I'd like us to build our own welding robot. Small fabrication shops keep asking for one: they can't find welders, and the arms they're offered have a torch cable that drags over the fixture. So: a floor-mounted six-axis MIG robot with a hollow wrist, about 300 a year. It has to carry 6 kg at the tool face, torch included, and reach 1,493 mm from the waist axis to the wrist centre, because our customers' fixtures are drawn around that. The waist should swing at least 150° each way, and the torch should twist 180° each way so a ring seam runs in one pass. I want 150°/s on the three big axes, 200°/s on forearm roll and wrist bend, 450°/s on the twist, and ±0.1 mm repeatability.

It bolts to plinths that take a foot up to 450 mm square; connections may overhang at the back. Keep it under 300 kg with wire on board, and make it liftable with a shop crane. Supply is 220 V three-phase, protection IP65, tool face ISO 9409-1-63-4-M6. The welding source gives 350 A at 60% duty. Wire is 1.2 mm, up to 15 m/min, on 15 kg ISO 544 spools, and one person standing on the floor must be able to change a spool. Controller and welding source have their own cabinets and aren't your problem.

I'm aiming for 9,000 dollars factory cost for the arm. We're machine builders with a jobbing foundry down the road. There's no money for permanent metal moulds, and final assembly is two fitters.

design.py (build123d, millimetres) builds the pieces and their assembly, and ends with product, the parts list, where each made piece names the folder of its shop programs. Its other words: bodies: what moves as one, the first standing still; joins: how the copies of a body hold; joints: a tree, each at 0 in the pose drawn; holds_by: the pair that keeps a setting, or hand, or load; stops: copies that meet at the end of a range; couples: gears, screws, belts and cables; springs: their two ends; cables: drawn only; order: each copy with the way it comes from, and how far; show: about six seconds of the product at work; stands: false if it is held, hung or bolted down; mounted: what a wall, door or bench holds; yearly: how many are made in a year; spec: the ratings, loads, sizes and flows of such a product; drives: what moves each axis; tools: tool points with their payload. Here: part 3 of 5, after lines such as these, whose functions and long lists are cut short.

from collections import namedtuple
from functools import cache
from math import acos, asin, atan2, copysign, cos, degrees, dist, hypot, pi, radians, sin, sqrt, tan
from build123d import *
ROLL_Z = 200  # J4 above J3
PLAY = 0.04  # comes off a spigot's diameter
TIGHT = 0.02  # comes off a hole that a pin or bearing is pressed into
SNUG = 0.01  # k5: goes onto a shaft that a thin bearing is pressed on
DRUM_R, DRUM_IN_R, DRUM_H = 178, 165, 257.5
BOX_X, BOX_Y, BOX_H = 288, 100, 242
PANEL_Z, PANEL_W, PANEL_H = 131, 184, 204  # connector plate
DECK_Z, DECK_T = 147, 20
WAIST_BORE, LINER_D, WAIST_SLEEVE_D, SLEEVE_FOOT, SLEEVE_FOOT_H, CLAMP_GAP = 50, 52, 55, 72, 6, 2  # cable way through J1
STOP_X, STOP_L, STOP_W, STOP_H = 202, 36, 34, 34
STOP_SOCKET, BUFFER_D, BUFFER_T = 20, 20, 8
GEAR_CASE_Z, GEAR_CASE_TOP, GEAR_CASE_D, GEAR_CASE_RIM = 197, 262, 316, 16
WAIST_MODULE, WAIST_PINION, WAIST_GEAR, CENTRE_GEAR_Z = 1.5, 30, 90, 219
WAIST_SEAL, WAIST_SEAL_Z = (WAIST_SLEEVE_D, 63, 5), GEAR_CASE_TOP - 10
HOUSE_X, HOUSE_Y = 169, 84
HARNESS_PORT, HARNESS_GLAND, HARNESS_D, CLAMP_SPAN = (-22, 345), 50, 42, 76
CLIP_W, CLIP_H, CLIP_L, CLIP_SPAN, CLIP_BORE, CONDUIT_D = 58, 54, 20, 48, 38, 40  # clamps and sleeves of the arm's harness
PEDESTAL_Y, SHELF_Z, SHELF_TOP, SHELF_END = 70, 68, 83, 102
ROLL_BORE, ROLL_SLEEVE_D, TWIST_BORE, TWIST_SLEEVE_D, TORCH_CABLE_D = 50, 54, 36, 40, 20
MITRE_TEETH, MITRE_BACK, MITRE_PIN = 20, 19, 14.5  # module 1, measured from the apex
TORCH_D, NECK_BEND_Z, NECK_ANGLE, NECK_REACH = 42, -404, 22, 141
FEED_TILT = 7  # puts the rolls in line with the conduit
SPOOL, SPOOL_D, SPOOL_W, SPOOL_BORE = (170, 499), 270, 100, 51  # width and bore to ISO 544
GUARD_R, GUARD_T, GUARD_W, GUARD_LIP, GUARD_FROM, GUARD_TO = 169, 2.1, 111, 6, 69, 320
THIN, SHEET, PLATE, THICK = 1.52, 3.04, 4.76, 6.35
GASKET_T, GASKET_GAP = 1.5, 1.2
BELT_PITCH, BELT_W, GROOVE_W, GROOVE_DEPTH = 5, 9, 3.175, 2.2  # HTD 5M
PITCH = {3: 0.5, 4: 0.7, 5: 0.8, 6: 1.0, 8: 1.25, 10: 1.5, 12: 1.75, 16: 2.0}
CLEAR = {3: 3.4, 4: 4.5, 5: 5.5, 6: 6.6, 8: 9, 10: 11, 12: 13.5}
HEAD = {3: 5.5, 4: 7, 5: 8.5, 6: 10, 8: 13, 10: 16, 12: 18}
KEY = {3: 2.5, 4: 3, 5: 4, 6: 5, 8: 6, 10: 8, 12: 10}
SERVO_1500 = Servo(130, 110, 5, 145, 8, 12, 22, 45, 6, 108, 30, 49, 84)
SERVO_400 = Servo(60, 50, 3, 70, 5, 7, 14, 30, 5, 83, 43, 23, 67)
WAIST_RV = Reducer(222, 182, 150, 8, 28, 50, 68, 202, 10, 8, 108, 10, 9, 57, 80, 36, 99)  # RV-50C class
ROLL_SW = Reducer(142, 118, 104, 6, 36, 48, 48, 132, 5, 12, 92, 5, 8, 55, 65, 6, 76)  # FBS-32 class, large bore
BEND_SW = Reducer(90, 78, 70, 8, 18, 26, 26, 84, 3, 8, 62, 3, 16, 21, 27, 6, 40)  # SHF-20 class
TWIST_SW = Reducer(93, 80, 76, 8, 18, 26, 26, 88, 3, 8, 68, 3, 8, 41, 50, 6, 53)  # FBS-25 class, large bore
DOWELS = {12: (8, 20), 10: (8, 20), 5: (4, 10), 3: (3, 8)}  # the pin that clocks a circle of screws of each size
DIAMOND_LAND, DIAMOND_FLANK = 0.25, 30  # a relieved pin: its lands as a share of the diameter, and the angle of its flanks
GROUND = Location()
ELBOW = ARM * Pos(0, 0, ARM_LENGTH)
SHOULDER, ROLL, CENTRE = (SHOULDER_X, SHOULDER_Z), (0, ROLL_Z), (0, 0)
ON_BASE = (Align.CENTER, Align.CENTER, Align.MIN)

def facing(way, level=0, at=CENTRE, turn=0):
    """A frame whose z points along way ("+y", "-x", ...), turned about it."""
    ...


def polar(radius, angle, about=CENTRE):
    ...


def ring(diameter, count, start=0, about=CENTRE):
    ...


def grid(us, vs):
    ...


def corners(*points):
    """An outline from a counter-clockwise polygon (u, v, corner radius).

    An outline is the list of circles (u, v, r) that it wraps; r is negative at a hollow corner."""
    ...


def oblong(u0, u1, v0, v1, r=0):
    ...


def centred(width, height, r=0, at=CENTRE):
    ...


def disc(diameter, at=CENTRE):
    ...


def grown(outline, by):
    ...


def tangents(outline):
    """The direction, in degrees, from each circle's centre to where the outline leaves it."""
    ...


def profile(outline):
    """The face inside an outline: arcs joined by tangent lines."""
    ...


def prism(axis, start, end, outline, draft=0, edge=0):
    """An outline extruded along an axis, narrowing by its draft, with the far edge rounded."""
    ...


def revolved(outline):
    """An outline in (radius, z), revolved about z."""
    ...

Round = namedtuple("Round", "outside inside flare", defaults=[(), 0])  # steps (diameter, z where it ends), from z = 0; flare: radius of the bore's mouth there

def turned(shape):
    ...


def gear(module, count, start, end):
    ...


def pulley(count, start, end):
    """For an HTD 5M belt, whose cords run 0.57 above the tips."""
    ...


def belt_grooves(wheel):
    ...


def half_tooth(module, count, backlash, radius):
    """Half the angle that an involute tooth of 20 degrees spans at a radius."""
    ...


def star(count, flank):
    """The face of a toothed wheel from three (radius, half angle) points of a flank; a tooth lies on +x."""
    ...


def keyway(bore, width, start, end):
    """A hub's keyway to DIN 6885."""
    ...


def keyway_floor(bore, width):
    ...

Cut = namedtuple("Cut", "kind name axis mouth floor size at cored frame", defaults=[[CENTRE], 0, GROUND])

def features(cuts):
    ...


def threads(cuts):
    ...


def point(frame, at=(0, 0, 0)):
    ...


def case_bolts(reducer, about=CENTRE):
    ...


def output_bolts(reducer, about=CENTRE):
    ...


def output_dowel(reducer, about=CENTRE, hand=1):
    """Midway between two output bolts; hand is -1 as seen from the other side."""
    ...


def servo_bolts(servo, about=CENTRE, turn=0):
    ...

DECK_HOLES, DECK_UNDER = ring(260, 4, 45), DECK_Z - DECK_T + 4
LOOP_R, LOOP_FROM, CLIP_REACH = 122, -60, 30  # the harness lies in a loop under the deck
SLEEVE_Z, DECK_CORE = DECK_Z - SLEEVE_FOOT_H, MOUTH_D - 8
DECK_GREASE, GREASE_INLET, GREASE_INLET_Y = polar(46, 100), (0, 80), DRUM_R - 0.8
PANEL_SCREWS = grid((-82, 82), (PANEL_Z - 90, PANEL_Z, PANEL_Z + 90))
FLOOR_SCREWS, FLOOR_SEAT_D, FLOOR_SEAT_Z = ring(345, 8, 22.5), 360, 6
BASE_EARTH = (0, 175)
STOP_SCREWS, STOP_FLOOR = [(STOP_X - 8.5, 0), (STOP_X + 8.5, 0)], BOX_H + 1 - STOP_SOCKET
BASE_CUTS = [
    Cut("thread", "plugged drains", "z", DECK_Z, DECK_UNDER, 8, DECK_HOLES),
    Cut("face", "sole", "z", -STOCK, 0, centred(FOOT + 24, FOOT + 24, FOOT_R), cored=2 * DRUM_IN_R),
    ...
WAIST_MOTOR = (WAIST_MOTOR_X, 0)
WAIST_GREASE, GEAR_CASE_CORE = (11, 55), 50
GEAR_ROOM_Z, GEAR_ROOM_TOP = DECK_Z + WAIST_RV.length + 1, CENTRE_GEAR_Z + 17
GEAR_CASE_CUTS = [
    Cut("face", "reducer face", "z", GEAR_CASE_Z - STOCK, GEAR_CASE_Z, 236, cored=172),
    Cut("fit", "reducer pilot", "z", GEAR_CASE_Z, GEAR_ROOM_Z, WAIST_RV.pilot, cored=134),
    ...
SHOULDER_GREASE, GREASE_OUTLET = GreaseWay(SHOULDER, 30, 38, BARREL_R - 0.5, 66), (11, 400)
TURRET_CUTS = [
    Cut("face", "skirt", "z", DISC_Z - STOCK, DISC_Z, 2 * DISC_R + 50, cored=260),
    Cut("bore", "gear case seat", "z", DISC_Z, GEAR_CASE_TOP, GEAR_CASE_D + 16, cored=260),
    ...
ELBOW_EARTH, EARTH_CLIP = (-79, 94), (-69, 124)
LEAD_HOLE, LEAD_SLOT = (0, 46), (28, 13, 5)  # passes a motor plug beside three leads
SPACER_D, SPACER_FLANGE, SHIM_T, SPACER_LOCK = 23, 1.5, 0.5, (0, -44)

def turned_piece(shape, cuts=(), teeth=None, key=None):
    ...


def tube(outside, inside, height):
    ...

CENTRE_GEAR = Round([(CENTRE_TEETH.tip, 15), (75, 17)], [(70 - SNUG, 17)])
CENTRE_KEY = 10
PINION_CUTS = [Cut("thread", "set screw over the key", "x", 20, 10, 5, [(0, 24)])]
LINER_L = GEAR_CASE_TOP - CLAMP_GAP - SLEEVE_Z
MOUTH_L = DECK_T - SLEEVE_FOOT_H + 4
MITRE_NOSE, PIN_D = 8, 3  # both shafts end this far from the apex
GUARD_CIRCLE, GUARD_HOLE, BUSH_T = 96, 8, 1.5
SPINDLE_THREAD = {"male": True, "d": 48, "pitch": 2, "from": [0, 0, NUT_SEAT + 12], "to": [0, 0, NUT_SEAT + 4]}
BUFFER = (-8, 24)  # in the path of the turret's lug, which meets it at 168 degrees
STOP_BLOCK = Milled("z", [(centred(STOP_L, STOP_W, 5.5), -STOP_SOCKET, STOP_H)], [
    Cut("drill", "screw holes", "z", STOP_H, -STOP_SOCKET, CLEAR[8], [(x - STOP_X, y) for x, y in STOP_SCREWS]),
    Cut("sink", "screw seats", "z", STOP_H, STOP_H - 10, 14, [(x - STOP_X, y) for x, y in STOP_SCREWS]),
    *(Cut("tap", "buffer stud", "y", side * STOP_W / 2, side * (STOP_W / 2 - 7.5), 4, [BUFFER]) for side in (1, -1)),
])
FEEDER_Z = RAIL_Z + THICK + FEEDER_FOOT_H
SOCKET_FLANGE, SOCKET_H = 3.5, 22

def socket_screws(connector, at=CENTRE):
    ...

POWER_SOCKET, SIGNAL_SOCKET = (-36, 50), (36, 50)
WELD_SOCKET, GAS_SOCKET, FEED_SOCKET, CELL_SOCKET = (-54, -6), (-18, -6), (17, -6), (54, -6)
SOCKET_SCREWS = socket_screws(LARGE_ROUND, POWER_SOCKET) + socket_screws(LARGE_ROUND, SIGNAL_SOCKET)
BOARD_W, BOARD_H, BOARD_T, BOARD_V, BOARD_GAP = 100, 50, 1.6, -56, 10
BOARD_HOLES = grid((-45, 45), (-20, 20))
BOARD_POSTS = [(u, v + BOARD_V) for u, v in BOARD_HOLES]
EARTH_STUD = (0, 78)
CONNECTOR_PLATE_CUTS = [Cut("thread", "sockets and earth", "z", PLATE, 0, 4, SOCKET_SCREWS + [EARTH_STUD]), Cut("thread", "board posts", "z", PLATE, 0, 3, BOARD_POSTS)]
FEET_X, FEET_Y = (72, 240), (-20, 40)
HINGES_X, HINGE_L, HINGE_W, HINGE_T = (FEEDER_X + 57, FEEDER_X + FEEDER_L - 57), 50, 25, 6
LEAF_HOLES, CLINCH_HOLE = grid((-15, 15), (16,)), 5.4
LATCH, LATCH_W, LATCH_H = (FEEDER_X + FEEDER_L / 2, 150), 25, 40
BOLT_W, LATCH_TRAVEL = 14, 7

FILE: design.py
# ================================================================ bought: fasteners, bearings, seals
@cache
def cap_screw(size, shank):
    """ISO 4762"""
    with BuildPart() as part:
        add(revolved([(0, -shank, 0), (size / 2, -shank, 0), (size / 2, 0, 0), (HEAD[size] / 2, 0, 0), (HEAD[size] / 2, 0.9 * size, 0), (HEAD[size] / 2 - 0.1 * size, size, 0), (0, size, 0)]))
        with BuildSketch(Plane.XY.offset(size)):
            RegularPolygon(KEY[size] / 2, 6, major_radius=False)
        extrude(amount=-0.55 * size, mode=Mode.SUBTRACT)
    return part.part

@cache
def button_screw(size, shank):
    """ISO 7380"""
    r, h = 0.95 * size, 0.55 * size
    with BuildPart() as part:
        add(revolved(corners((0, -shank, 0), (size / 2, -shank, 0), (size / 2, 0, 0), (r, 0, 0), (r, 0.15 * h, 0), (0.6 * r, h, 0.5 * size), (0, h, 0))))
        with BuildSketch(Plane.XY.offset(h)):
            RegularPolygon(0.31 * size, 6, major_radius=False)
        extrude(amount=-0.6 * h, mode=Mode.SUBTRACT)
    return part.part


@cache
def set_screw(size, shank):
    """ISO 4026"""
    with BuildPart() as part:
        Cylinder(size / 2, shank, align=(Align.CENTER, Align.CENTER, Align.MAX))
        with BuildSketch():
            RegularPolygon(size / 4, 6, major_radius=False)
        extrude(amount=-size / 2, mode=Mode.SUBTRACT)
    return part.part


def dowel(diameter, height):
    """ISO 2338"""
    return turned(Round([(diameter, height)]))


@cache
def make_diamond_pin(diameter, height):
    """Its shank is pressed in. Its head bears on two lands, on y, and gives way along x, which points to the pilot or the round dowel"""
    r, land = diameter / 2, DIAMOND_LAND * diameter / 2
    waist = land + r * tan(radians(DIAMOND_FLANK))
    with BuildPart() as part:
        add(turned(Round([(diameter, height / 2), (diameter - PLAY, height)])))
        with BuildSketch(Plane.XY.offset(height / 2)):
            Circle(diameter)
            Polygon((waist, 0), (land, r), (-land, r), (-waist, 0), (-land, -r), (land, -r), align=None, mode=Mode.SUBTRACT)
        extrude(amount=height / 2, mode=Mode.SUBTRACT)
    return part.part


BEARINGS = {"688": (8, 16, 5), "698": (8, 19, 6), "6704": (20, 27, 4), "6710": (50, 62, 6), "6814": (70, 90, 10), "6822": (110, 140, 16)}


def bearing_ring(number, inner):
    """The outer ring is drawn with the seals and the row of balls, which runs in the inner ring's groove"""
    bore, outside, width = BEARINGS[number]
    race = bore + 0.32 * (outside - bore)
    play = 0 if inner else 0.03
    with BuildPart() as part:
        with BuildSketch():
            Circle((race if inner else outside) / 2)
            Circle((bore if inner else race) / 2 + play, mode=Mode.SUBTRACT)
        extrude(amount=width)
        balls = oblong((bore + race) / 4 + play, (race + outside) / 4, width / 3 + play, 2 * width / 3 - play)
        add(revolved(balls), mode=Mode.SUBTRACT if inner else Mode.ADD)
    return part.part


def lip_seal(shaft, outside, width):
    """DIN 3760, or a slim series with the same section drawn smaller; its back is z = 0."""
    a, b, t = shaft / 2, outside / 2, min(1, (outside - shaft) / 12)
    return revolved([(r, z, 0) for r, z in ((a + t, 0), (b, 0), (b, width), (b - 1.5 * t, width), (b - 1.5 * t, 2 * t), (a + 2 * t, 2 * t),
                                            (a + 2 * t, width - t), (a - 0.15, width - t), (a - 0.15, width - 3 * t))])


O_RING_BORE, WAIST_RING_BORE, PORT_RING_BORE, O_RING_CORD = 52, 62, 12, 2  # round the grease way, inside the circle of output bolts; squeezed 20%


def o_ring(bore):
    with BuildPart() as part:
        Torus((bore + O_RING_CORD) / 2, O_RING_CORD / 2)
    return part.part


def o_ring_groove(bore):
    return revolved(centred(2.8, 3.2, at=((bore + O_RING_CORD) / 2, 0)))


UNION_THREAD, UNION_H = 12, 16


def grease_union(capped):
    """M10, for an 8 mm hose; the face that it stands on is z = 0."""
    with BuildPart() as part:
        with BuildSketch():
            RegularPolygon(6.5, 6, major_radius=False)
        extrude(amount=6)
        add(prism("z", -UNION_THREAD, UNION_H, disc(10), edge=1))
        add(prism("z", -UNION_THREAD, UNION_H - 2 * capped, disc(5)), mode=Mode.SUBTRACT)
    return part.part


def grommet(hole, wall, bore=0, at=CENTRE, lip=3):
    with BuildPart() as part:
        add(turned(Round([(hole + 6, 2), (hole, 2 + wall), (hole + 2 * lip, 4 + wall)])))
        if bore:
            add(prism("z", 0, 4 + wall, disc(bore, at)), mode=Mode.SUBTRACT)
    return part.part


def make_harness_clamp():
    """Its halves squeeze a slit rubber insert with a hole for each line; drawn as one"""
    with BuildPart() as part:
        add(prism("z", 0, 8, [(CLAMP_SPAN / 2, 0, 6), (0, 1, 23), (-CLAMP_SPAN / 2, 0, 6), (0, -1, 23)]))
        add([prism("z", 0, 8, disc(d, (y, -x))) for d, (x, y) in LINES.values()], mode=Mode.SUBTRACT)
        with Locations(ring(CLAMP_SPAN, 2)):
            Hole(CLEAR[5] / 2)
    return part.part


def cable_clip(bore, reach, wall):
    loop = (reach, bore / 2 + wall)
    with BuildPart() as part:
        add([prism("y", -6, 6, disc(bore + 2 * wall, loop)), prism("z", 0, wall, oblong(-5.5, reach - 1, -5.5, 5.5, 2))])
        add([prism("y", -6, 6, disc(bore, loop)), prism("z", 0, wall, disc(CLEAR[5]))], mode=Mode.SUBTRACT)
    return part.part


def make_cable_clip():
    """Two halves that the screws draw onto the insert; drawn as one"""
    with BuildPart() as part:
        add(prism("z", 0, CLIP_H, centred(CLIP_W, CLIP_L, 4)))
        add(prism("y", -CLIP_L, CLIP_L, disc(CLIP_BORE, (0, CLIP_H / 2))), mode=Mode.SUBTRACT)
        with Locations(ring(CLIP_SPAN, 2)):
            Hole(CLEAR[5] / 2)
    return part.part


def make_clip_insert():
    """Slit to each hole, and 1 larger than the clamp's bore, so it grips every line."""
    with BuildPart() as part:
        Cylinder((CLIP_BORE + 1) / 2, CLIP_L)
        add([prism("z", -CLIP_L, CLIP_L, disc(LINES[line][0], at)) for line, at in TURRET_LINES.items()], mode=Mode.SUBTRACT)
    return part.part


def make_spacer_shim():
    return revolved(oblong(SPACER_D / 2, SPACER_D / 2 + 2, 0, SHIM_T))


def make_toothed_washer():
    with BuildPart() as part:
        with BuildSketch():
            add(star(10, [(3, 11), (3.5, 9), (4, 7)]))
            Circle(2.15, mode=Mode.SUBTRACT)
        extrude(amount=0.5)
    return part.part


LUG_T, LUG_L = 0.8, 16


def make_ring_terminal():
    with BuildPart() as part:
        add([prism("z", 0, LUG_T, [(0, 0, 4), (9, 0, 2.5)]), prism("x", 8, LUG_L, disc(5, (0, 2.6)))])
        Hole(2.15)
    return part.part


def make_lifting_eye():
    """DIN 580 M10"""
    with BuildPart() as part:
        add(revolved([(0, -17, 0), (5, -17, 0), (5, 0, 0), (12.5, 0, 0), (12.5, 3, 0), (7, 8, 0), (0, 8, 0)]))
        with Locations((0, 0, 23)):
            Torus(17.5, 5, rotation=(90, 0, 0))
    return part.part


def make_clinch_nut():
    return revolved([(d / 2, z, 0) for d, z in ((4, -0.9), (CLINCH_HOLE, -0.9), (CLINCH_HOLE, 0), (7.9, 0), (7.9, 2), (4, 2))])


def make_waist_wiper():
    """Closes the gap of 1.5 between drum and turret"""
    return tube(346, 334, 2.2)


def make_buffer():
    return turned(Round([(4, 6), (BUFFER_D, 6 + BUFFER_T)]))


# ================================================================ bought: servo motors; flange at z = 0, shaft up, plugs toward +x
def large(servo):
    return servo.square > 100


def servo_section(servo, start, end):
    """The square body, with its corners cleared for the flange screws."""
    notch = servo.circle / sqrt(8) - HEAD[servo.bolt] / 2 - servo.square / 30
    with BuildPart() as part:
        add(prism("z", start, end, centred(servo.square, servo.square)))
        with PolarLocations(0, 4):
            add(prism("z", start, end, oblong(notch, servo.square, notch, servo.square, HEAD[servo.bolt] / 2)), mode=Mode.SUBTRACT)
        chamfer(part.faces().sort_by(Axis.Z)[0].edges(), servo.square / 130)
    return part.part


def rotor_d(servo):
    return servo.square / 2


def power_plug(servo):
    return (servo.square / 2 + (54 if large(servo) else 12), 0, -servo.plug)


def encoder_plug(servo):
    return (servo.square / 2 + (18 if large(servo) else 4), 0, -servo.stator - servo.brake - servo.encoder * 0.6)


def servo_socket(servo, mouth, root, size):
    """A keyed round socket on a box for the large motors, a flat plug for the small ones."""
    x, _, z = mouth
    with BuildPart() as part:
        if large(servo):
            add(prism("x", root, x - 26, centred(size, size, 3, (0, z)), edge=1))
            add(prism("x", x - 26, x, disc(28, (0, z))))
            add(prism("x", x, x - 3, disc(23, (0, z))), mode=Mode.SUBTRACT)
            add(prism("x", x - 4, x, centred(3, 3, at=(0, z + 11.5))))
            add([prism("x", x - 26, x - 24, disc(4.5, at)) for at in ring(1.12 * size, 4, 45, (0, z))])
        else:
            add(prism("x", root, x, centred(0.7 * size, size, 1, (0, z))))
    return part.part


@cache
def servo_flange(servo):
    with BuildPart() as part:
        add(prism("z", 0, -servo.flange, centred(servo.square, servo.square)))
        Cylinder(0.635 * servo.square + (0 if large(servo) else 1.5), 2 * servo.flange, mode=Mode.INTERSECT)
        Cylinder((servo.spigot - PLAY) / 2, servo.spigot_h, align=ON_BASE)
        with Locations(servo_bolts(servo)):
            Hole(CLEAR[servo.bolt] / 2)
        Hole(servo.shaft / 2 + 0.03)
    return part.part


@cache
def servo_stator(servo):
    with BuildPart() as part:
        add(servo_section(servo, -servo.flange, -servo.stator))
        add(servo_socket(servo, power_plug(servo), servo.square / 2 - 1, 42 if large(servo) else 0.4 * servo.square))
        if servo is SERVO_400:  # two bands of flutes along each flank
            for side in (1, -1):
                add([prism("z", -servo.flange, -servo.stator, centred(1, 1.2, at=(x, side * servo.square / 2))) for x in (-17, -15, -13, 13, 15, 17)], mode=Mode.SUBTRACT)
        add(prism("z", -servo.flange, 8 - servo.stator, disc(rotor_d(servo) + 1)), mode=Mode.SUBTRACT)
        Hole(servo.shaft / 2 + 0.03)
    return part.part


def shaft_tap(servo):
    """DIN 332 D"""
    return [Cut("tap", "shaft end", "z", servo.shaft_l, servo.shaft_l - 19, 8)] * large(servo)


@cache
def servo_rotor(servo):
    with BuildPart() as part:
        add(prism("z", servo.shaft_l, -servo.stator - servo.brake - 5, disc(servo.shaft)))
        add(prism("z", -servo.flange - 0.1, 8.1 - servo.stator, disc(rotor_d(servo))))
        add(prism("x", 0, keyway_floor(servo.shaft, servo.key) - 0.3, [(0, z, (servo.key - PLAY) / 2) for z in (servo.shaft_l / 3, servo.shaft_l - servo.key / 2 - 1)]))
        if large(servo):
            add(features(shaft_tap(servo)), mode=Mode.SUBTRACT)
    return part.part


@cache
def servo_brake(servo):
    end = -servo.stator - servo.brake
    with BuildPart() as part:
        add(servo_section(servo, -servo.stator, end))
        add(prism("z", -servo.stator, end, disc(servo.shaft + 1)), mode=Mode.SUBTRACT)
        if large(servo):
            for at in ring(128, 4, 28):
                add(cap_screw(5, 4).moved(facing("-z", end + 2, at)))
        if servo is SERVO_400:  # screws of the brake housing, in notches of its flanks
            for x, y in grid((-17, 17), (-27, 27)):
                add(prism("z", end, end + 6, centred(7, 8, 1, (x, y))), mode=Mode.SUBTRACT)
                add(cap_screw(3, 3).moved(facing("-z", end + 6, (x, y))))
    return part.part


@cache
def servo_encoder(servo):
    start = -servo.stator - servo.brake
    with BuildPart() as part:
        if large(servo):
            add(prism("z", start, start - servo.encoder, disc(82), 2, 2))
        else:
            add(servo_section(servo, start, start - servo.encoder))
        if servo is SERVO_400:  # screws of the end cap
            for at in grid((-24, 24), (-13, 13)):
                add(prism("z", start - servo.encoder, start - servo.encoder + 2, disc(7, at[::-1])), mode=Mode.SUBTRACT)
                add(button_screw(3, 3).moved(facing("-z", start - servo.encoder + 2, at[::-1])))
        add(servo_socket(servo, encoder_plug(servo), 0, 36 if large(servo) else 12))
        add(prism("z", start, start - 6, disc(servo.shaft + 1)), mode=Mode.SUBTRACT)
    return part.part


# ================================================================ bought: reducers; output face at z = 0, input side up
def race(reducer, play=0):
    """The output's rim, with the main bearing as a collar on it."""
    r, middle = (reducer.output - PLAY) / 2 + play, (reducer.case + reducer.length) / 2
    collar = (reducer.pilot - reducer.output) / 4
    return [(r, 0), (r, middle - 3 - play), (r + collar, middle - 3 - play), (r + collar, middle + 3 + play), (r, middle + 3 + play), (r, reducer.length)]


def cam(reducer, play=0):
    """The input's outside within the unit, with its gear or wave bearing as a collar."""
    r, start = reducer.shaft / 2 + play, reducer.shaft_from - play
    return [(r + 4, start), (r + 4, start + 8 + 2 * play), (r, start + 8 + 2 * play), (r, reducer.length)]


def output_taps(reducer):
    return [Cut("tap", "output bolts", "z", 0, 1.6 * reducer.out_bolt + 5, reducer.out_bolt, output_bolts(reducer))]


def case_holes(reducer, tapped):
    size = reducer.case_bolt
    return [Cut("thread" if tapped else "drill", "case bolts", "z", reducer.seat, reducer.back, size if tapped else CLEAR[size], case_bolts(reducer))]


def reducer_case(reducer, tapped=False):
    pilot, flange = (reducer.pilot - PLAY) / 2, reducer.flange / 2
    outside = [(pilot, reducer.case), (pilot, reducer.seat), (flange, reducer.seat), (flange, reducer.back)]
    if reducer.length > reducer.back:
        outside += [(pilot, reducer.back), (pilot, reducer.length)]
    inside = [(r, max(z, reducer.case)) for r, z in race(reducer, 0.04)]
    with BuildPart() as part:
        add(revolved([(*p, 0) for p in outside + inside[::-1]]))
        add(features(case_holes(reducer, tapped)), mode=Mode.SUBTRACT)
    return part.part


def reducer_output(reducer, recess=0):
    """A strain wave unit's output leaves the end of the wave generator open, which stands on a tube while its hub is pressed on"""
    bore = reducer.shaft - 1 if reducer in (ROLL_SW, BEND_SW, TWIST_SW) else reducer.hollow
    inside = [(bore / 2, 0), (bore / 2, reducer.shaft_from - 0.04), *cam(reducer, 0.04)]
    with BuildPart() as part:
        add(revolved([(*p, 0) for p in race(reducer) + inside[::-1]]))
        pin, pin_l = DOWELS[reducer.out_bolt]
        add(features([*output_taps(reducer), Cut("pin", "dowel", "z", 0, pin_l / 2, pin - TIGHT, [output_dowel(reducer)])]), mode=Mode.SUBTRACT)
        if recess:
            Cylinder(recess / 2, 3, align=ON_BASE, mode=Mode.SUBTRACT)
        if reducer.out_bolt > 8:
            add(o_ring_groove(WAIST_RING_BORE if reducer is WAIST_RV else O_RING_BORE), mode=Mode.SUBTRACT)
        if reducer is WAIST_RV:  # the grease comes up through the carrier
            with Locations(DECK_GREASE):
                add([o_ring_groove(PORT_RING_BORE), prism("z", 0, reducer.shaft_from + 8, disc(8))], mode=Mode.SUBTRACT)
    return part.part


INPUT_SOCKET = 37


def input_gear(reducer):
    """The cycloidal reducer's input gear; a draw bolt pulls it onto the end of a 22 mm keyed shaft."""
    with BuildPart() as part:
        add(revolved([(*p, 0) for p in [(0, reducer.shaft_from), *cam(reducer)[:-1], (reducer.shaft / 2, reducer.shaft_to), (0, reducer.shaft_to)]]))
        add(prism("z", reducer.shaft_to, reducer.shaft_to - INPUT_SOCKET, disc(SERVO_1500.shaft)), mode=Mode.SUBTRACT)
        add(keyway(SERVO_1500.shaft, SERVO_1500.key, reducer.shaft_to - INPUT_SOCKET, reducer.shaft_to), mode=Mode.SUBTRACT)
        add(prism("z", 0, reducer.shaft_to, disc(CLEAR[8])), mode=Mode.SUBTRACT)
    return part.part


def make_waist_input():
    """The hollow input of the waist reducer, with a keyed seat, 70 k5, for the centre gear and its bearing."""
    rv, seat, r = WAIST_RV, CENTRE_GEAR_Z - DECK_Z, (CENTRE_GEAR.inside[0][0] + TIGHT) / 2
    with BuildPart() as part:
        add(revolved([(*p, 0) for p in [(rv.hollow / 2, rv.shaft_from), *cam(rv)[:-1], (rv.shaft / 2, seat), (r, seat), (r, rv.shaft_to), (rv.hollow / 2, rv.shaft_to)]]))
        add(prism("z", seat, seat + 15, oblong(r - 2, r + 2.5, (PLAY - CENTRE_KEY) / 2, (CENTRE_KEY - PLAY) / 2)))
    return part.part


FLAT = 0.5


def wave_generator(reducer, seat, hub_cuts, journal=0):
    """Its shaft, k5, has a shoulder at the level of the seat, and two flats for the hub's set screws; a journal at its end slides into a bearing."""
    r, bore, level = (reducer.shaft + SNUG) / 2, reducer.hollow / 2, hub_cuts[0].at[0][1]
    shoulder = [(reducer.shaft / 2, reducer.length + 0.3), (r + 1.5, reducer.length + 0.3), (r + 1.5, seat), (r, seat)]
    with BuildPart() as part:
        add(revolved([(*p, 0) for p in [(bore, reducer.shaft_from), *cam(reducer)[:-1], *shoulder, (r, reducer.shaft_to), (bore, reducer.shaft_to)]]))
        with PolarLocations(0, 2, angular_range=180):
            add(prism("z", seat + level - 2.7, seat + level + 2.7, oblong(reducer.shaft / 2 - FLAT, r + 1, -r, r)), mode=Mode.SUBTRACT)
        if journal:
            add(revolved(oblong((reducer.shaft - TIGHT) / 2, r + 1, reducer.shaft_to - journal, reducer.shaft_to)), mode=Mode.SUBTRACT)
    return part.part


# ================================================================ bought: belts, stock pulleys, mitre gears
PULLEY_W, PULLEY_HUB, PULLEY_SCREW = 13, 7, 10


def pulley_hub(servo):
    return servo.shaft + 14


def pulley_taps(servo):
    return [Cut("thread", "set screw", "x", pulley_hub(servo) / 2, servo.shaft / 2 - 1, 4, [(0, PULLEY_SCREW)])]


@cache
def stock_pulley(count, servo):
    """A flanged pulley; the middle of its teeth is at z = 0 and its hub above."""
    half = PULLEY_W / 2
    teeth = pulley(count, 1 - half, half - 1)
    bore, tip, hub = servo.shaft / 2, teeth.tip / 2, pulley_hub(servo) / 2
    with BuildPart() as part:
        add(revolved([(r, z, 0) for r, z in ((bore, -half), (tip + 2, -half), (tip + 2, 1 - half), (tip, 1 - half), (tip, half - 1), (tip + 2, half - 1), (tip + 2, half),
                                             (hub, half), (hub, half + PULLEY_HUB), (bore, half + PULLEY_HUB))]))
        add([belt_grooves(teeth), keyway(servo.shaft, servo.key, -half, half + PULLEY_HUB), *features(pulley_taps(servo))], mode=Mode.SUBTRACT)
    return part.part


def belt(counts, motor):
    """A belt round a driven pulley at the origin and a motor's pulley; its teeth are drawn on the free runs"""
    wrap = [(*at, pulley(count, 0, 0).tip / 2) for count, at in zip(counts, (motor, CENTRE))]
    with BuildPart() as part:
        with BuildSketch():
            add(profile(grown(wrap, 1.7)))
            add(profile(wrap), mode=Mode.SUBTRACT)
            for (a, b), angle in zip((wrap, wrap[::-1]), tangents(wrap)):
                start, end = polar(a[2], angle, a), polar(b[2], angle, b)
                with Locations([Location(polar(BELT_PITCH * k, angle + 90, start), angle + 90) for k in range(3, int(dist(start, end) / BELT_PITCH) - 2)]):
                    Circle(1.45)
        extrude(amount=BELT_W / 2, both=True)
    return part.part


@cache
def mitre_gear(turn):
    """Module 1, 20 teeth; the apex is the origin and the hub lies above it. turn: from the cross pin to a tooth."""
    heel, cone = MITRE_TEETH / 2, MITRE_TEETH / sqrt(2)
    flank = [(heel * tan(pi / 4 + atan2(h, cone)), sqrt(2) * half_tooth(1, 2 * cone, 0.12, cone + h)) for h in (-1.25, 0, 1)]
    with BuildPart() as part:
        loft([star(MITRE_TEETH, [(r * z / heel, h) for r, h in flank]).moved(Pos(0, 0, z) * Rot(0, 0, turn)) for z in (6, 11.5)], ruled=True)
        add(revolved([(r, z, 0) for r, z in ((0, 8), (6.2, 8), (8, 6.2), (13.8, 6.2), (9, 11), (0, 11))]), mode=Mode.INTERSECT)
        add([prism("z", 10, MITRE_BACK - 1, disc(15)), prism("z", 10, MITRE_BACK, disc(10.4))])
        add([prism("z", 0, MITRE_BACK, disc(8)), prism("x", -9, 9, disc(PIN_D, (0, MITRE_PIN)))], mode=Mode.SUBTRACT)
    return part.part


# ================================================================ bought: the torch, in the wrist's frame
TORCH_TOP, TORCH_NUT_Z, NECK_CLAMP_Z, NECK_CLAMP_H, NECK_D = -157, -303, -370, 27, 16
NOZZLE = Pos(0, 0, NECK_BEND_Z) * Rot(0, 180 - NECK_ANGLE, 0)
NOZZLE_FROM, GAS_WAY = 50, 6


def make_torch_body():
    """Cable connector and collision sensor."""
    steps = ((NECK_D / 2, -343), (16, -343), (16, -336), (18.5, -332), (16, -328), (20, -320), (20, TORCH_NUT_Z), (TORCH_D / 2, TORCH_NUT_Z), (TORCH_D / 2, -213),
             (17, -211), (17, -193), (9.5, -193), (9.5, -179), (7, -179), (7, TORCH_TOP), (GAS_WAY / 2, TORCH_TOP), (GAS_WAY / 2, -330), (NECK_D / 2, -330))
    with BuildPart() as part:
        add(revolved([(r, z, 0) for r, z in steps]))
        add(prism("y", -20, -14, centred(30, 2, at=(0, -206))), mode=Mode.SUBTRACT)
        add(button_screw(3, 3).moved(facing("-y", -16, (-6, -199))))
    return part.part


def make_torch_nut():
    with BuildPart() as part:
        with BuildSketch(Plane.XY.offset(TORCH_NUT_Z)):
            RegularPolygon(24, 8, major_radius=False, rotation=22.5)
            Circle(TORCH_D / 2, mode=Mode.SUBTRACT)
        extrude(amount=35)
    return part.part


def make_neck_clamp():
    with BuildPart() as part:
        add(prism("z", NECK_CLAMP_Z, NECK_CLAMP_Z + NECK_CLAMP_H, corners((-17, -14, 8), (18, -14, 2), (18, 14, 2), (-17, 14, 8))))
        add(prism("z", NECK_CLAMP_Z, NECK_CLAMP_Z + NECK_CLAMP_H, disc(NECK_D)), mode=Mode.SUBTRACT)
        add(prism("y", -15, 15, centred(24, 1.2, at=(9, NECK_CLAMP_Z + NECK_CLAMP_H / 2))), mode=Mode.SUBTRACT)
        for z in (6.5, NECK_CLAMP_H - 6.5):
            add(prism("y", -14, -11, disc(7, (13, NECK_CLAMP_Z + z))), mode=Mode.SUBTRACT)
            add(cap_screw(3, 3).moved(facing("-y", -11, (13, NECK_CLAMP_Z + z))))
    return part.part


def make_torch_neck():
    with BuildPart() as part:
        with BuildLine() as path:
            FilletPolyline((0, 0, -330), (0, 0, NECK_BEND_Z), tuple(point(NOZZLE, (0, 0, NOZZLE_FROM + 30))), radius=70)
        with BuildSketch(Plane.XY.offset(-330)):
            Circle(NECK_D / 2)
            Circle(GAS_WAY / 2, mode=Mode.SUBTRACT)
        sweep(path=path.line)
    return part.part


def make_nozzle():
    a, b = NOZZLE_FROM, NECK_REACH
    return revolved([(r, z, 0) for r, z in ((NECK_D / 2, a), (10, a), (10, a + 50), (9.4, a + 51), (10, a + 52), (10, a + 66), (8.5, b), (6.5, b), (NECK_D / 2, a + 66))])


def make_contact_tip():
    """Gas diffuser and contact tip for 1.2 mm wire."""
    a = NOZZLE_FROM + 30
    with BuildPart() as part:
        add(revolved([(r, z, 0) for r, z in ((GAS_WAY / 2, a), (6, a), (6, a + 26), (4, a + 28), (4, a + 52), (2.5, a + 59), (0.7, a + 59), (0.7, a + 24), (GAS_WAY / 2, a + 22))]))
        add([prism(axis, -7, 7, disc(2.5, (0, a + 15))) for axis in "xy"], mode=Mode.SUBTRACT)
    return part.part


# ================================================================ bought: the wire drive, in the elbow's frame
FLOOR_Z, FEED_FOOT_T = FEEDER_Z + THIN, 14
FEED_ROLL_D, FEED_PINION_D, FEED_MESH = 37, 24, 0.2  # module 1: as many teeth as millimetres
FEED_X, FEED_SPAN, ROLL_RISE = 137, 50, (FEED_ROLL_D + FEED_MESH) / 2
FEED_ROLLS_X = {"Front": FEED_X - FEED_SPAN / 2, "Rear": FEED_X + FEED_SPAN / 2}
FEED_PINION = (FEED_X, ROLL_Z - ROLL_RISE - sqrt((FEED_ROLL_D + FEED_PINION_D + FEED_MESH) ** 2 - FEED_SPAN ** 2) / 2)
FEED_ROLLS = {f"{end} {kind} roll": ((x, ROLL_Z + side * ROLL_RISE), driver)  # its centre, and what drives it
              for end, x in FEED_ROLLS_X.items() for kind, side, driver in (("feed", -1, "Feed pinion"), ("pressure", 1, f"{end} feed roll"))}
GEARBOX_SCREWS = grid(FEED_ROLLS_X.values(), (ROLL_Z - 50,)) + [(FEED_X, ROLL_Z - 14)]
FEED_OUTLET_X, FEED_INLET_X, VALVE, VALVE_Z = 34, 205, (130, 97), FLOOR_Z + FEED_FOOT_T
WIRE_LINE = Pos(FEED_OUTLET_X, 0, ROLL_Z) * Rot(0, FEED_TILT, 0) * Pos(-FEED_OUTLET_X, 0, -ROLL_Z)  # the rolls, wire guides and gearbox lean about the outlet
WIRE_D, GROOVE = 1.2, 0.4  # two grooves leave 1.0, so the wire lifts each pressure arm off its rest
ARM_PIVOT, ARM_REST_Z, ARM_PAD_Z, ARM_LIFT = (-25, 28), 46, 54, 2.7  # from the nip of a pair of rolls
STUD_X, STUD_TOP, SPRING_L = 8, 84, 16
KNOB_Z = ARM_PAD_Z + SPRING_L
NIPS = [WIRE_LINE * Pos(x, 0, ROLL_Z) for x in FEED_ROLLS_X.values()]
STUD_THREADS = [{"male": True, "d": 5, "pitch": PITCH[5], "from": point(nip, (STUD_X, 0, STUD_TOP)), "to": point(nip, (STUD_X, 0, ARM_PAD_Z))} for nip in NIPS]
BLOCK_SCREWS = grid((76,), (ROLL_Z - 11, ROLL_Z + 11))
GAS_NIPPLE, NIPPLE_TOP, WELD_STUD, WELD_PAD_Z, WELD_CABLE_D, WELD_LUG_L = (66, 0), ROLL_Z + 32, (80, 72), 142, 16, 36
FEED_CUTS = [
    Cut("thread", "feet", "z", FLOOR_Z, FLOOR_Z + FEED_FOOT_T, 6, grid(FEET_X, FEET_Y)),
    *(Cut("tap", "arm pivot", "y", -11.1, 3, 5, [ARM_PIVOT], frame=nip) for nip in NIPS),
    Cut("bore", "pinion way", "y", 8, 20, FEED_PINION_D + 4, [FEED_PINION], frame=WIRE_LINE),
    Cut("drill", "gearbox and power block", "y", 8, 20, CLEAR[5], GEARBOX_SCREWS + BLOCK_SCREWS, frame=WIRE_LINE),
    Cut("sink", "gearbox screw seats", "y", 8, 14, 9.5, GEARBOX_SCREWS, frame=WIRE_LINE),
    Cut("drill", "wire guides", "x", FEED_INLET_X, 100, 2, [ROLL], frame=WIRE_LINE),
]
GEARBOX_TAPS = [Cut("tap", "face", "y", 20, 32, 5, GEARBOX_SCREWS)]
BLOCK_TAPS = [Cut("tap", "back", "y", 8, -2, 5, BLOCK_SCREWS, frame=WIRE_LINE), Cut("thread", "lug bolt", "z", WELD_PAD_Z, WELD_PAD_Z - 8, 8, [WELD_STUD])]


def make_feed_plate():
    with BuildPart() as part:
        add(prism("z", FLOOR_Z, VALVE_Z, oblong(FEET_X[0] - 10, FEET_X[1] + 10, -30, 108, 6)))
        add(prism("z", FLOOR_Z, VALVE_Z, oblong(FEED_X - 47, FEED_X + 45, -31, 85)), mode=Mode.SUBTRACT)  # room for the gearbox
        add(prism("y", 8, 20, oblong(FEET_X[0] - 10, FEED_INLET_X, FLOOR_Z + 5, ROLL_Z + 44, 8)))
        add([prism("y", 9, -7, centred(w, 16, 2, (x, ROLL_Z))).moved(WIRE_LINE) for x, w in ((FEED_X, 12), (FEED_INLET_X - 8, 16))])
        with Locations(NIPS):  # the feed roll's axle; the pressure arm's pivot, rest and tension stud
            add(turned(Round([(10 - PLAY, 15.1), (16, 20)])).moved(facing("-y", 9, (0, -ROLL_RISE))))
            add(prism("y", 9, -11.1, disc(8 - PLAY, ARM_PIVOT)))
            add(prism("y", 9, -5, oblong(STUD_X - 6, STUD_X + 6, ARM_REST_Z - 5, ARM_REST_Z)))
            add(prism("z", ARM_REST_Z, STUD_TOP, disc(5, (STUD_X, 0))))
        add(features(FEED_CUTS), mode=Mode.SUBTRACT)
    return part.part


@cache
def make_feed_roll():
    teeth = gear(1, FEED_ROLL_D, 9, 13.9)
    return turned_piece(Round([(FEED_ROLL_D, 6 - WIRE_D / 2), (FEED_ROLL_D - 2 * GROOVE, 6 + WIRE_D / 2), (FEED_ROLL_D, teeth.start), (teeth.tip, teeth.end)], [(10, teeth.end)]), teeth=teeth)


def make_feed_pinion():
    teeth = gear(1, FEED_PINION_D, 0, 7)
    return turned_piece(Round([(teeth.tip, teeth.end), (10, 28.5), (20, 34.5), (10, 48)]), teeth=teeth)


def make_pressure_arm():
    """Carries a pressure roll; the spring on its fork presses the roll onto the wire with 120 N."""
    with BuildPart() as part:
        add(prism("y", -6.1, -11, [(*ARM_PIVOT, 6), (0, ROLL_RISE, 8), (STUD_X, ARM_REST_Z + 1, 6)]))
        add([prism("y", -7, 7.9, disc(11, ARM_PIVOT)), prism("y", -7, 7.9, disc(10 - PLAY, (0, ROLL_RISE)))])
        add(prism("z", ARM_REST_Z, ARM_PAD_Z, oblong(STUD_X - 10, STUD_X + 10, -11, 7, 1)))
        add([prism("y", 8, -11, disc(8, ARM_PIVOT)), prism("z", ARM_REST_Z, ARM_PAD_Z, oblong(STUD_X - 3, STUD_X + 11, -2.8, 2.8))], mode=Mode.SUBTRACT)
    return part.part


def make_tension_knob():
    """Sets the spring, and is backed off to thread the wire; its skirt stops the arm."""
    return turned(Round([(16, SPRING_L + 14)], [(11.5, SPRING_L - 2), (5, SPRING_L + 14)]))


def make_feed_motor():
    with BuildPart() as part:
        add(prism("y", 20, 66, centred(76, 76, 16, (FEED_X, ROLL_Z - 26)), edge=4))
        add(prism("x", 170, 270, disc(62, (56, ROLL_Z - 7)), edge=5))
        add([prism("y", 20, 53, disc(10.06, FEED_PINION)), prism("y", 31.9, 38.1, disc(21, FEED_PINION)), *features(GEARBOX_TAPS)], mode=Mode.SUBTRACT)
    return part.part


def make_power_block():
    """Takes the torch cable's pin. The gas enters by a nipple, the wire by a close guide, the current by a bar with a pad for the lug."""
    with BuildPart() as part:
        with Locations(WIRE_LINE):
            add([prism("y", 8, -14, centred(30, 36, 3, (74, ROLL_Z))), prism("x", 60, FEED_OUTLET_X, disc(TORCH_CABLE_D, ROLL)), prism("z", ROLL_Z, NIPPLE_TOP, disc(8, GAS_NIPPLE))])
        add([prism("x", 48, 61, oblong(-8, 58, ROLL_Z - 34, ROLL_Z - 14, 2)), prism("y", -8, 7, oblong(50, 70, ROLL_Z - 32, ROLL_Z - 16))])
        add(prism("y", 48, 57, oblong(49, WELD_STUD[0] + 10, WELD_PAD_Z - 8, ROLL_Z - 20, 2)))
        add(prism("z", WELD_PAD_Z - 8, WELD_PAD_Z, oblong(WELD_STUD[0] - 12, WELD_STUD[0] + 9, 50, WELD_STUD[1] + 9, 2)))
        with Locations(WIRE_LINE):
            add([prism("x", FEED_OUTLET_X, 72, disc(GAS_WAY, ROLL)), prism("x", 70, 90, disc(WIRE_D + 0.1, ROLL)), prism("z", ROLL_Z, NIPPLE_TOP, disc(4, GAS_NIPPLE))], mode=Mode.SUBTRACT)
        add(features(BLOCK_TAPS), mode=Mode.SUBTRACT)
    return part.part


def make_welding_lug():
    with BuildPart() as part:
        add([prism("z", 0, 4, oblong(-16, 8.5, -8.5, 8.5, 4)), prism("x", -13, -WELD_LUG_L, disc(WELD_CABLE_D - 1, (0, WELD_CABLE_D / 2)))])
        Hole(4.2)
    return part.part


def make_gas_valve():
    with BuildPart() as part:
        add(prism("z", VALVE_Z, VALVE_Z + 20, centred(44, 20, 3, VALVE)))
        add(prism("z", VALVE_Z + 20, VALVE_Z + 46, centred(22, 22, 4, VALVE), edge=2))
    return part.part


HINGE_CUTS = [Cut("drill", "screw holes", "z", 0, -HINGE_T, CLEAR[4], LEAF_HOLES), Cut("sink", "screw seats", "z", 0, -2.5, 8.2, LEAF_HOLES)]


def hinge_leaf(middle):
    """A leaf toward +y from the pin, which is the x axis; one leaf has the middle knuckle and the pin."""
    with BuildPart() as part:
        add(prism("z", -HINGE_T, 0, oblong(-HINGE_L / 2, HINGE_L / 2, 5.3, HINGE_W, 2)))
        for start, end in [(-9, 9)] if middle else [(-20, -9.1), (9.1, 20)]:
            add([prism("x", start, end, disc(10)), prism("x", start, end, oblong(0, 8, -5, 0))])
        add(prism("x", -20, 20, disc(4 if middle else 4.1)), mode=Mode.ADD if middle else Mode.SUBTRACT)
        add(features(HINGE_CUTS), mode=Mode.SUBTRACT)
    return part.part


def make_latch_case():
    """A flush slam latch; it snaps into the lid from inside."""
    with BuildPart() as part:
        add(prism("z", 1.5, -15, centred(LATCH_W, LATCH_H, 1.5)))
        add(prism("z", -THIN, -THIN - 2, centred(LATCH_W + 6, LATCH_H + 4, 2)))
        add(prism("z", 0, 1.5, centred(LATCH_W + 1.4, 12, 1), 24))
        add(prism("z", 1.5, -2, centred(LATCH_W - 9, LATCH_H - 8, 1)), mode=Mode.SUBTRACT)
        add(prism("z", -1.9, -13.1, centred(LATCH_W - 5.8, LATCH_H - 6)), mode=Mode.SUBTRACT)
        add(prism("z", -6.9, -13.1, centred(BOLT_W + 0.2, 10, at=(0, -LATCH_H / 2))), mode=Mode.SUBTRACT)
    return part.part


def make_latch_bolt():
    """Its spring holds it down in the floor's slot; its ramp lifts it as the lid shuts."""
    low, tip = 3 - LATCH_H / 2, FLOOR_Z - 4.5 - LATCH[1]
    with BuildPart() as part:
        add(prism("z", -2, -13, oblong(3 - LATCH_W / 2, LATCH_W / 2 - 3, low, -low - LATCH_TRAVEL)))
        add(prism("x", -BOLT_W / 2, BOLT_W / 2, corners((tip + 5.5, -13, 0), (low, -13, 0), (low, -7, 0), (tip, -7, 0))))
        add(prism("z", -2, -11, centred(LATCH_W - 10, 16, 2, (0, -2))), mode=Mode.SUBTRACT)
    return part.part


# ================================================================ bought: spool, sockets and small electrics
def make_spool():
    r, wall = SPOOL_D / 2, 5
    with BuildPart() as part:
        add(revolved([(a, z, 0) for a, z in ((72, 0), (r, 0), (r, wall), (86, wall), (86, SPOOL_W - wall), (r, SPOOL_W - wall), (r, SPOOL_W), (72, SPOOL_W))]))
        add(tube(SPOOL_BORE + 8, SPOOL_BORE, SPOOL_W))
        with PolarLocations(0, 6, 10):
            add(prism("z", 4, SPOOL_W - 4, oblong(SPOOL_BORE / 2 + 2, 74, -1.5, 1.5)))
        add(prism("z", 2, SPOOL_W - 2, disc(16, polar(44.5, 70))))
        add(prism("z", 0, SPOOL_W, disc(10, polar(44.5, 70))), mode=Mode.SUBTRACT)
        with PolarLocations(0, 24, 3):
            add(prism("z", SPOOL_W, SPOOL_W - 2, oblong(87, r - 2, -1, 1)), mode=Mode.SUBTRACT)
        add(revolved(oblong(86, 88, SPOOL_W - 1, SPOOL_W + 1)), mode=Mode.SUBTRACT)
    return part.part


COIL_D, DRAG_T = 250, 10  # the drag washer is squeezed to 8, by the widest spool to 5


def make_wire_coil():
    return tube(COIL_D, 172, SPOOL_W - 10)


def make_guard_bush():
    """The screw tightens on its steel shank, so only its rubber face holds the guard, which is free to swell; drawn as one"""
    return turned(Round([(GUARD_HOLE - 1, GUARD_T), (14, GUARD_T + BUSH_T)], [(4.2, GUARD_T + BUSH_T)]))


def make_spool_nut():
    with BuildPart() as part:
        add(prism("z", 0, 15, disc(68), edge=2))
        Cylinder(SPINDLE_THREAD["d"] / 2, 13, align=ON_BASE, mode=Mode.SUBTRACT)
    return part.part

def panel_socket(connector):
    """A keyed round socket with a square flange; the panel's face is z = 0."""
    with BuildPart() as part:
        add([prism("z", 0, SOCKET_FLANGE, centred(connector.square, connector.square, 3)), prism("z", -connector.back, 0, disc(connector.tail)), prism("z", 0, SOCKET_H, disc(connector.shell))])
        add(prism("z", SOCKET_H, 8, disc(connector.shell - 5)), mode=Mode.SUBTRACT)
        add(prism("z", 7, SOCKET_H, centred(3, 4, at=(0, connector.shell / 2 - 3))))
        add([prism("z", 0, SOCKET_FLANGE, disc(CLEAR[connector.screw], at)) for at in socket_screws(connector)], mode=Mode.SUBTRACT)
    return part.part


def cable_plug(connector):
    """Its keyed insert, coupling nut, back shell and cable gland, in the socket's frame."""
    with BuildPart() as part:
        add([prism("z", 10, 32, disc(connector.nut), edge=2), prism("z", 32, connector.length - 14, disc(connector.grip), edge=3)])
        add(prism("z", 32, connector.length, disc(0.7 * connector.grip), edge=2))
        add(prism("z", 10, SOCKET_H, disc(connector.shell)), mode=Mode.SUBTRACT)
        add(prism("z", 8.5, SOCKET_H, disc(connector.shell - 5.2)))
        add(prism("z", 8, SOCKET_H, centred(3.2, 4.2, at=(0, connector.shell / 2 - 3))), mode=Mode.SUBTRACT)
    return part.part


def bulkhead(thread, bore, height):
    """A fitting whose thread passes a panel at z = 14 and takes a nut behind it."""
    return turned(Round([(thread, 14), (thread + 6, 17), (thread + 2, 14 + height)], [(bore, 14 + height)]))


GLAND_H = 22
# Each line of the harness: its diameter, and its place in the waist sleeve
LINES = {"earth": (4, (0, 16)), "power": (16, (-8.5, 8)), "signal": (9, (0, -2.5)), "current": (WELD_CABLE_D, (8.5, 8)), "gas": (8, (9.5, -5)), "control": (7, (-9, -4.5)),
         "waist power": (11, (-6, -14)), "shoulder power": (11, (6, -14)), "waist signal": (6, (17, -4)), "shoulder signal": (6, (-16.5, -5))}
# Places in the glands; the arm's six lines keep their order from the sleeve on
TRUNK_Y = 4.5
TURRET_LINES = {line: (x, y - TRUNK_Y) for line, (_, (x, y)) in list(LINES.items())[:6]}
FEEDER_LINES = {"current": (-6, 0), "gas": (9, 6), "control": (9, -6)}


def cable_gland(thread, lines):
    """Its cap nut squeezes an insert with a hole for each line; the panel's face is z = 14."""
    with BuildPart() as part:
        Cylinder(thread / 2, 14, align=ON_BASE)
        with BuildSketch(Plane.XY.offset(14), Plane.XY.offset(22)):
            RegularPolygon(thread / 2 + 2.5, 6, major_radius=False)
        extrude(amount=6)
        add(prism("z", 14, 14 + GLAND_H, disc(thread + 2), edge=4))
        add([prism("z", 0, 14 + GLAND_H, disc(LINES[line][0], at)) for line, at in lines.items()], mode=Mode.SUBTRACT)
    return part.part


def bulkhead_nut(thread):
    with BuildPart() as part:
        with BuildSketch():
            RegularPolygon(thread / 2 + 2.5, 6, major_radius=False)
            Circle(thread / 2, mode=Mode.SUBTRACT)
        extrude(amount=4)
    return part.part


def make_feeder_socket():
    with BuildPart() as part:
        add([bulkhead(20, 15, 12), prism("z", 0, 16, disc(17))])
        add(prism("z", 15, 25, centred(2, 3, at=(0, 7.5))))
    return part.part


def make_breather():
    """A membrane under its cap passes air and keeps water out; drawn as one"""
    return turned(Round([(12, 14), (18, 17), (16, 22)]))


CELL_L = 52


def make_cell_holder():
    """Its cap is unscrewed from outside, so the cell is changed with the controller on."""
    with BuildPart() as part:
        add([bulkhead(20, 15, 12), prism("z", 14 - CELL_L, 26, disc(18))])
        add(prism("z", 24, 26, centred(16, 2)), mode=Mode.SUBTRACT)
    return part.part


def make_lead_bush():
    """Slit, laid round the four wrist leads and pushed into the roll ring's slot."""
    with BuildPart() as part:
        add(prism("z", 0, 12, grown(centred(*LEAD_SLOT), 0.1)))
        add(prism("z", 0, 12, centred(11, 11, 2.7)), mode=Mode.SUBTRACT)
    return part.part


def make_board_post():
    with BuildPart() as part:
        with BuildSketch():
            RegularPolygon(2.75, 6, major_radius=False)
        extrude(amount=BOARD_GAP)
        add(prism("z", 0, -4.5, disc(3)))
        add(prism("z", BOARD_GAP, BOARD_GAP - 6, disc(3)), mode=Mode.SUBTRACT)
    return part.part


# ================================================================ parts list: each piece with its body and the places of its copies
# Screws and set screws go in with thread locker, except at the spool guard, grease plugs with thread sealant; covers, the elbow's window and gland plates, reducer cases and motor flanges are bedded in liquid gasket.
# The floor port of the elbow's junction room is filled with silicone round the elbow motor's two leads.
# Cap screws are class 12.9. The cycloidal reducers are filled with NLGI 00 moly grease, the wrist gears with NLGI 0 synthetic grease.
ORANGE, BLACK, MOTOR_BLACK = "#f68b1f paint", "black paint", "#202022 paint"
Item = namedtuple("Item", "body places entry")
ITEMS = {}


def made(name, body, places, material, finish, cuts=(), folder=None, more=()):
    entry = {"folder": folder or name.lower().replace(" ", "_"), "material": material, "finish": finish}
    if tapped := threads(cuts) + list(more):
        entry["threads"] = tapped
    ITEMS[name] = Item(body, places if isinstance(places, list) else [places], entry)


def bought(name, body, places, sold_as, material=None, finish=None, grams=None, **more):
    entry = {"bought": sold_as, "material": material, "finish": finish, "grams": grams, **more}
    ITEMS[name] = Item(body, places if isinstance(places, list) else [places], {key: value for key, value in entry.items() if value})


def screws(name, body, sold_as, frame, way, level, places):
    """Screws whose heads bear at a level and point along way."""
    bought(name, body, [frame * facing(way, level, at) for at in places], sold_as, finish="blackened steel")


def thread(male, diameter, pitch, start, end):
    return {"male": male, "d": diameter, "pitch": pitch, "from": [0, 0, start], "to": [0, 0, end]}


def servo_unit(axis, body, frame, servo, rating, grams, screw, every=1):
    sold_as = f"{axis.lower()} AC servo motor, {servo.square} frame, 220 V {rating}, with key, shaft seal, 24 V brake, and a 17-bit absolute encoder that also reads its thermal protector"
    bought(f"{axis} motor flange", body, frame, sold_as, "aluminium", MOTOR_BLACK if large(servo) else "aluminium", round(0.07 * grams))
    for part, share in (("stator", 0.55), ("brake", 0.14), ("encoder", 0.04)):
        bought(f"{axis} {part}", body, frame, sold_as, "aluminium", MOTOR_BLACK, round(share * grams))
    bought(f"{axis} rotor", f"{axis.lower()} rotor", frame, sold_as, "steel", "steel", round(0.2 * grams), threads=threads(shaft_tap(servo)))
    screws(f"{axis} motor screw", body, screw, frame, "-z", -servo.flange, servo_bolts(servo)[::every])


def reducer_unit(axis, bodies, frame, sold_as, grams, input_turn=0):
    for part, body, mass in zip(("case", "output", "input"), bodies, grams):
        bought(f"{axis} reducer {part}", body, frame * Rot(0, 0, input_turn * (part == "input")), sold_as, "steel", "steel", mass)


def bearing(name, bodies, places, number, grams=None, closed=""):
    sold_as = f"ball bearing {number}{closed} C3, {' x '.join(map(str, BEARINGS[number]))}" if grams else f"BEARING {number}"
    for part, body, share in zip(("outer", "inner"), bodies, (0.7, 0.3)):
        bought(f"{name} {part}", body, places, sold_as, grams and "steel", "steel", grams and round(share * grams))


def seal(name, body, place, size):
    bought(name, body, place, f"radial shaft seal DIN 3760 {size}", "rubber NBR", "black rubber")


def slim_seal(name, body, place, sizes):
    bought(name, body, place, f"slim radial shaft seal {' x '.join(map(str, sizes))}", "rubber NBR", "black rubber")


def face_seal(name, body, frame, bore=O_RING_BORE):
    bought(name, body, frame * Pos(0, 0, 0.8), f"ORING {bore}x{O_RING_CORD}")


def union(name, body, place, sold_as):
    bought(name, body, place, f"{sold_as} M10 for an 8 mm grease hose", "brass", "brass", threads=[thread(True, 10, PITCH[10], 0, -UNION_THREAD)])


def diamond_pin(name, body, place, diameter, height):
    bought(name, body, place, f"hardened diamond locating pin {diameter} x {height}, shank m6, relieved head with {DIAMOND_LAND * diameter:g} mm lands", "steel", "steel")


def fitting(name, body, frame, wall, size, sold_as, material, finish, pitch=1):
    """A bulkhead fitting on the face of a panel, and its nut behind."""
    bought(name, body, frame * Pos(0, 0, -14), sold_as, material, finish, threads=[thread(True, size, pitch, 14, 0)])
    bought(f"{name} nut", body, frame * Pos(0, 0, -wall - 4), f"panel nut M{size}x{pitch}", "brass", finish, threads=[thread(False, size, pitch, 4, 0)])


def earth_point(name, body, frame, shank):
    bought(f"{name} earth washer", body, frame, "toothed lock washer for M4", "steel", "zinc steel")
    bought(f"{name} earth lug", body, frame * Pos(0, 0, 0.5), "crimp ring terminal M4", "copper", "zinc steel")
    screws(f"{name} earth stud", body, f"ISO4762 M4x{shank}", frame, "+z", 0.5 + LUG_T, [CENTRE])


def over_set_screw(frame, cut, tip, shank):
    """The place of a set screw in a hub's cross hole, with its tip that far from the axis."""
    return frame * cut.frame * facing("+x", tip + shank, cut.at[0])


def on_key(frame, servo):
    return over_set_screw(frame, pulley_taps(servo)[0], keyway_floor(servo.shaft, servo.key) - 0.3, 5)


def on_flats(frame, cuts, reducer, shank):
    return [over_set_screw(frame, cut, reducer.shaft / 2 - FLAT, shank) for cut in cuts]


# ---------------------------------------------------------------- base
PANEL = facing("+x", BOX_X + GASKET_GAP, (0, PANEL_Z))
BOARD = PANEL * facing("-z", -BOARD_GAP, (0, BOARD_V))
PLATE_LUG, BASE_LUG, ELBOW_LUG = PANEL * facing("-z", 0, EARTH_STUD, 90), facing("+x", DRUM_R, BASE_EARTH, -90), ELBOW * facing("+y", PEDESTAL_Y, ELBOW_EARTH, -90)
STOP = Pos(STOP_X, 0, BOX_H + 1)
made("Base", "base", GROUND, "cast iron", ORANGE, BASE_CUTS)
made("Stop block", "base", STOP, "steel C45", ORANGE, STOP_BLOCK.cuts)
screws("Stop screw", "base", "ISO4762 M8x60", GROUND, "+z", BOX_H + 1 + STOP_H - 10, STOP_SCREWS)
bought("Buffer", "base", [STOP * facing(way, side * (STOP_W / 2 - 6), BUFFER) for way, side in (("+y", 1), ("-y", -1))],
       f"polyurethane buffer {BUFFER_D} x {BUFFER_T} with M4 stud", "TPU", "#e07a18 plastic", 6, threads=[thread(True, 4, 0.7, 6, 0)])
bought("Waist wiper", "base", Pos(0, 0, DRUM_H), "self-adhesive wiper ring 334 x 346 x 2.2, closed-cell foam with a PTFE face", "foam", "black rubber")
screws("Deck plug", "base", "ISO4026 M8x10", GROUND, "-z", DECK_UNDER, DECK_HOLES)
union("Deck union", "base", facing("-z", DECK_Z - DECK_T, DECK_GREASE), "push-in union")
union("Grease inlet", "base", facing("+y", GREASE_INLET_Y, GREASE_INLET), "capped bulkhead grease nipple")
made("Floor plate", "base", facing("-z", FLOOR_SEAT_Z), "galvanised steel DX51D", "zinc steel")
screws("Floor plate screw", "base", "ISO7380 M5x10", GROUND, "-z", FLOOR_SEAT_Z - THIN, FLOOR_SCREWS)
made("Panel gasket", "base", facing("+x", BOX_X, (0, PANEL_Z)), "rubber NBR", "black rubber")
made("Connector plate", "base", PANEL, "mild steel S235", ORANGE, CONNECTOR_PLATE_CUTS)
screws("Connector plate screw", "base", "ISO7380 M5x16", GROUND, "+x", BOX_X + GASKET_GAP + PLATE, PANEL_SCREWS)
bought("Power socket", "base", PANEL * Pos(*POWER_SOCKET, PLATE), "keyed flange socket with gasket, 500 V, 10 pins 25 A and 21 pins 13 A, motors and brakes", "aluminium", "zinc steel", 160)
bought("Signal socket", "base", PANEL * Pos(*SIGNAL_SOCKET, PLATE), "keyed flange socket with gasket, 26 pins 5 A, encoders", "aluminium", "zinc steel", 140)
screws("Socket screw", "base", "ISO7380 M4x8", PANEL, "+z", PLATE + SOCKET_FLANGE, SOCKET_SCREWS)
earth_point("Plate", "base", PLATE_LUG, 6)
earth_point("Base", "base", BASE_LUG, 8)
fitting("Welding socket", "base", PANEL * Pos(*WELD_SOCKET, PLATE), PLATE, 24, "insulated welding panel socket 70-95, 400 A", "PA6-GF30", "black plastic")
fitting("Gas inlet", "base", PANEL * Pos(*GAS_SOCKET, PLATE), PLATE, 14, "push-in bulkhead union for 8 mm hose", "brass", "brass")
fitting("Feeder socket", "base", PANEL * Pos(*FEED_SOCKET, PLATE), PLATE, 20, "keyed panel socket, 7 pins 10 A, feeder, gas valve and collision sensor", "brass", "zinc steel")
fitting("Cell holder", "base", PANEL * Pos(*CELL_SOCKET, PLATE), PLATE, 20, "sealed panel holder with screw cap and a 3.6 V ER14505", "PA6", "black plastic")
bought("Board post", "base", [PANEL * facing("-z", 0, at) for at in BOARD_POSTS], "hexagon spacer M3 x 10, male and female", "brass", "brass",
       threads=[thread(True, 3, 0.5, 0, -4.5), thread(False, 3, 0.5, BOARD_GAP, BOARD_GAP - 6)])
made("Battery board", "base", BOARD, "FR4", "green plastic")
screws("Board screw", "base", "ISO4762 M3x6", BOARD, "+z", BOARD_T, BOARD_HOLES)

# ---------------------------------------------------------------- J1
WAIST_UNIT, WAIST_SERVO = Pos(0, 0, DECK_Z), facing("-z", GEAR_CASE_TOP, WAIST_MOTOR, 180)
WAIST_WHEEL, TURRET_GLAND = facing("+z", CENTRE_GEAR_Z - 1, WAIST_MOTOR, 180), facing("+y", HOUSE_Y, HARNESS_PORT)
BASE_CLAMP, TURRET_CLAMP = facing("-z", DECK_UNDER, polar(LOOP_R - CLIP_REACH, LOOP_FROM), -LOOP_FROM), facing("+z", GEAR_CASE_TOP, turn=90)
WAIST_RATIO, SHOULDER_RATIO, ELBOW_RATIO = 32.54, 101, 105
ROLL_RATIO, BEND_RATIO, TWIST_RATIO = 51, 81, 31  # flexspline held, circular spline driving
made("Cable mouth", "base", Pos(0, 0, SLEEVE_Z - MOUTH_L), "acetal (POM)", "white plastic")
made("Waist sleeve", "base", Pos(0, 0, SLEEVE_Z), "steel C45", "steel")
bought("Waist liner", "base", Pos(0, 0, SLEEVE_Z), f"PTFE tube {WAIST_BORE} x {LINER_D}, {LINER_L} long", "PTFE", "white plastic")
reducer_unit("Waist", ("turret", "base", "centre gear"), WAIST_UNIT, "hollow cycloidal reducer, RV-50C class, 32.54:1, 490 N m", (5900, 7900, 800), 90)
face_seal("Waist O-ring", "base", WAIST_UNIT, WAIST_RING_BORE)
face_seal("Port O-ring", "base", WAIST_UNIT * Pos(DECK_GREASE), PORT_RING_BORE)
screws("Waist output bolt", "base", "ISO4762 M10x35", GROUND, "-z", DECK_Z - DECK_T, output_bolts(WAIST_RV))
screws("Waist case bolt", "turret", "ISO4762 M10x40", WAIST_UNIT, "-z", WAIST_RV.seat, case_bolts(WAIST_RV))
made("Gear case", "turret", GROUND, "cast iron", "cast iron", GEAR_CASE_CUTS)
union("Gear case union", "turret", facing("+z", GEAR_CASE_TOP, WAIST_GREASE), "push-in union")
union("Waist grease plug", "turret", facing("+y", HOUSE_Y, GREASE_OUTLET), "capped bulkhead outlet")
made("Centre gear", "centre gear", facing("+z", CENTRE_GEAR_Z, turn=90), "case-hardening steel 16MnCr5", "steel")
bearing("Centre bearing", ("turret", "centre gear"), Pos(0, 0, GEAR_ROOM_TOP), "6814", 135)
slim_seal("Waist seal", "turret", facing("-z", WAIST_SEAL_Z + WAIST_SEAL[2]), WAIST_SEAL)
servo_unit("Waist", "turret", WAIST_SERVO, SERVO_1500, "1.5 kW at 1500 rpm, 10 N m, 3000 rpm at most", 9500, "ISO4762 M8x25")
made("Waist pinion", "waist rotor", WAIST_WHEEL, "case-hardening steel 16MnCr5", "steel", PINION_CUTS)
bought("Pinion set screw", "waist rotor", over_set_screw(WAIST_WHEEL, PINION_CUTS[0], 13.5, 6), "ISO4026 M5x6")
made("Turret", "turret", GROUND, "ductile iron", ORANGE, TURRET_CUTS)
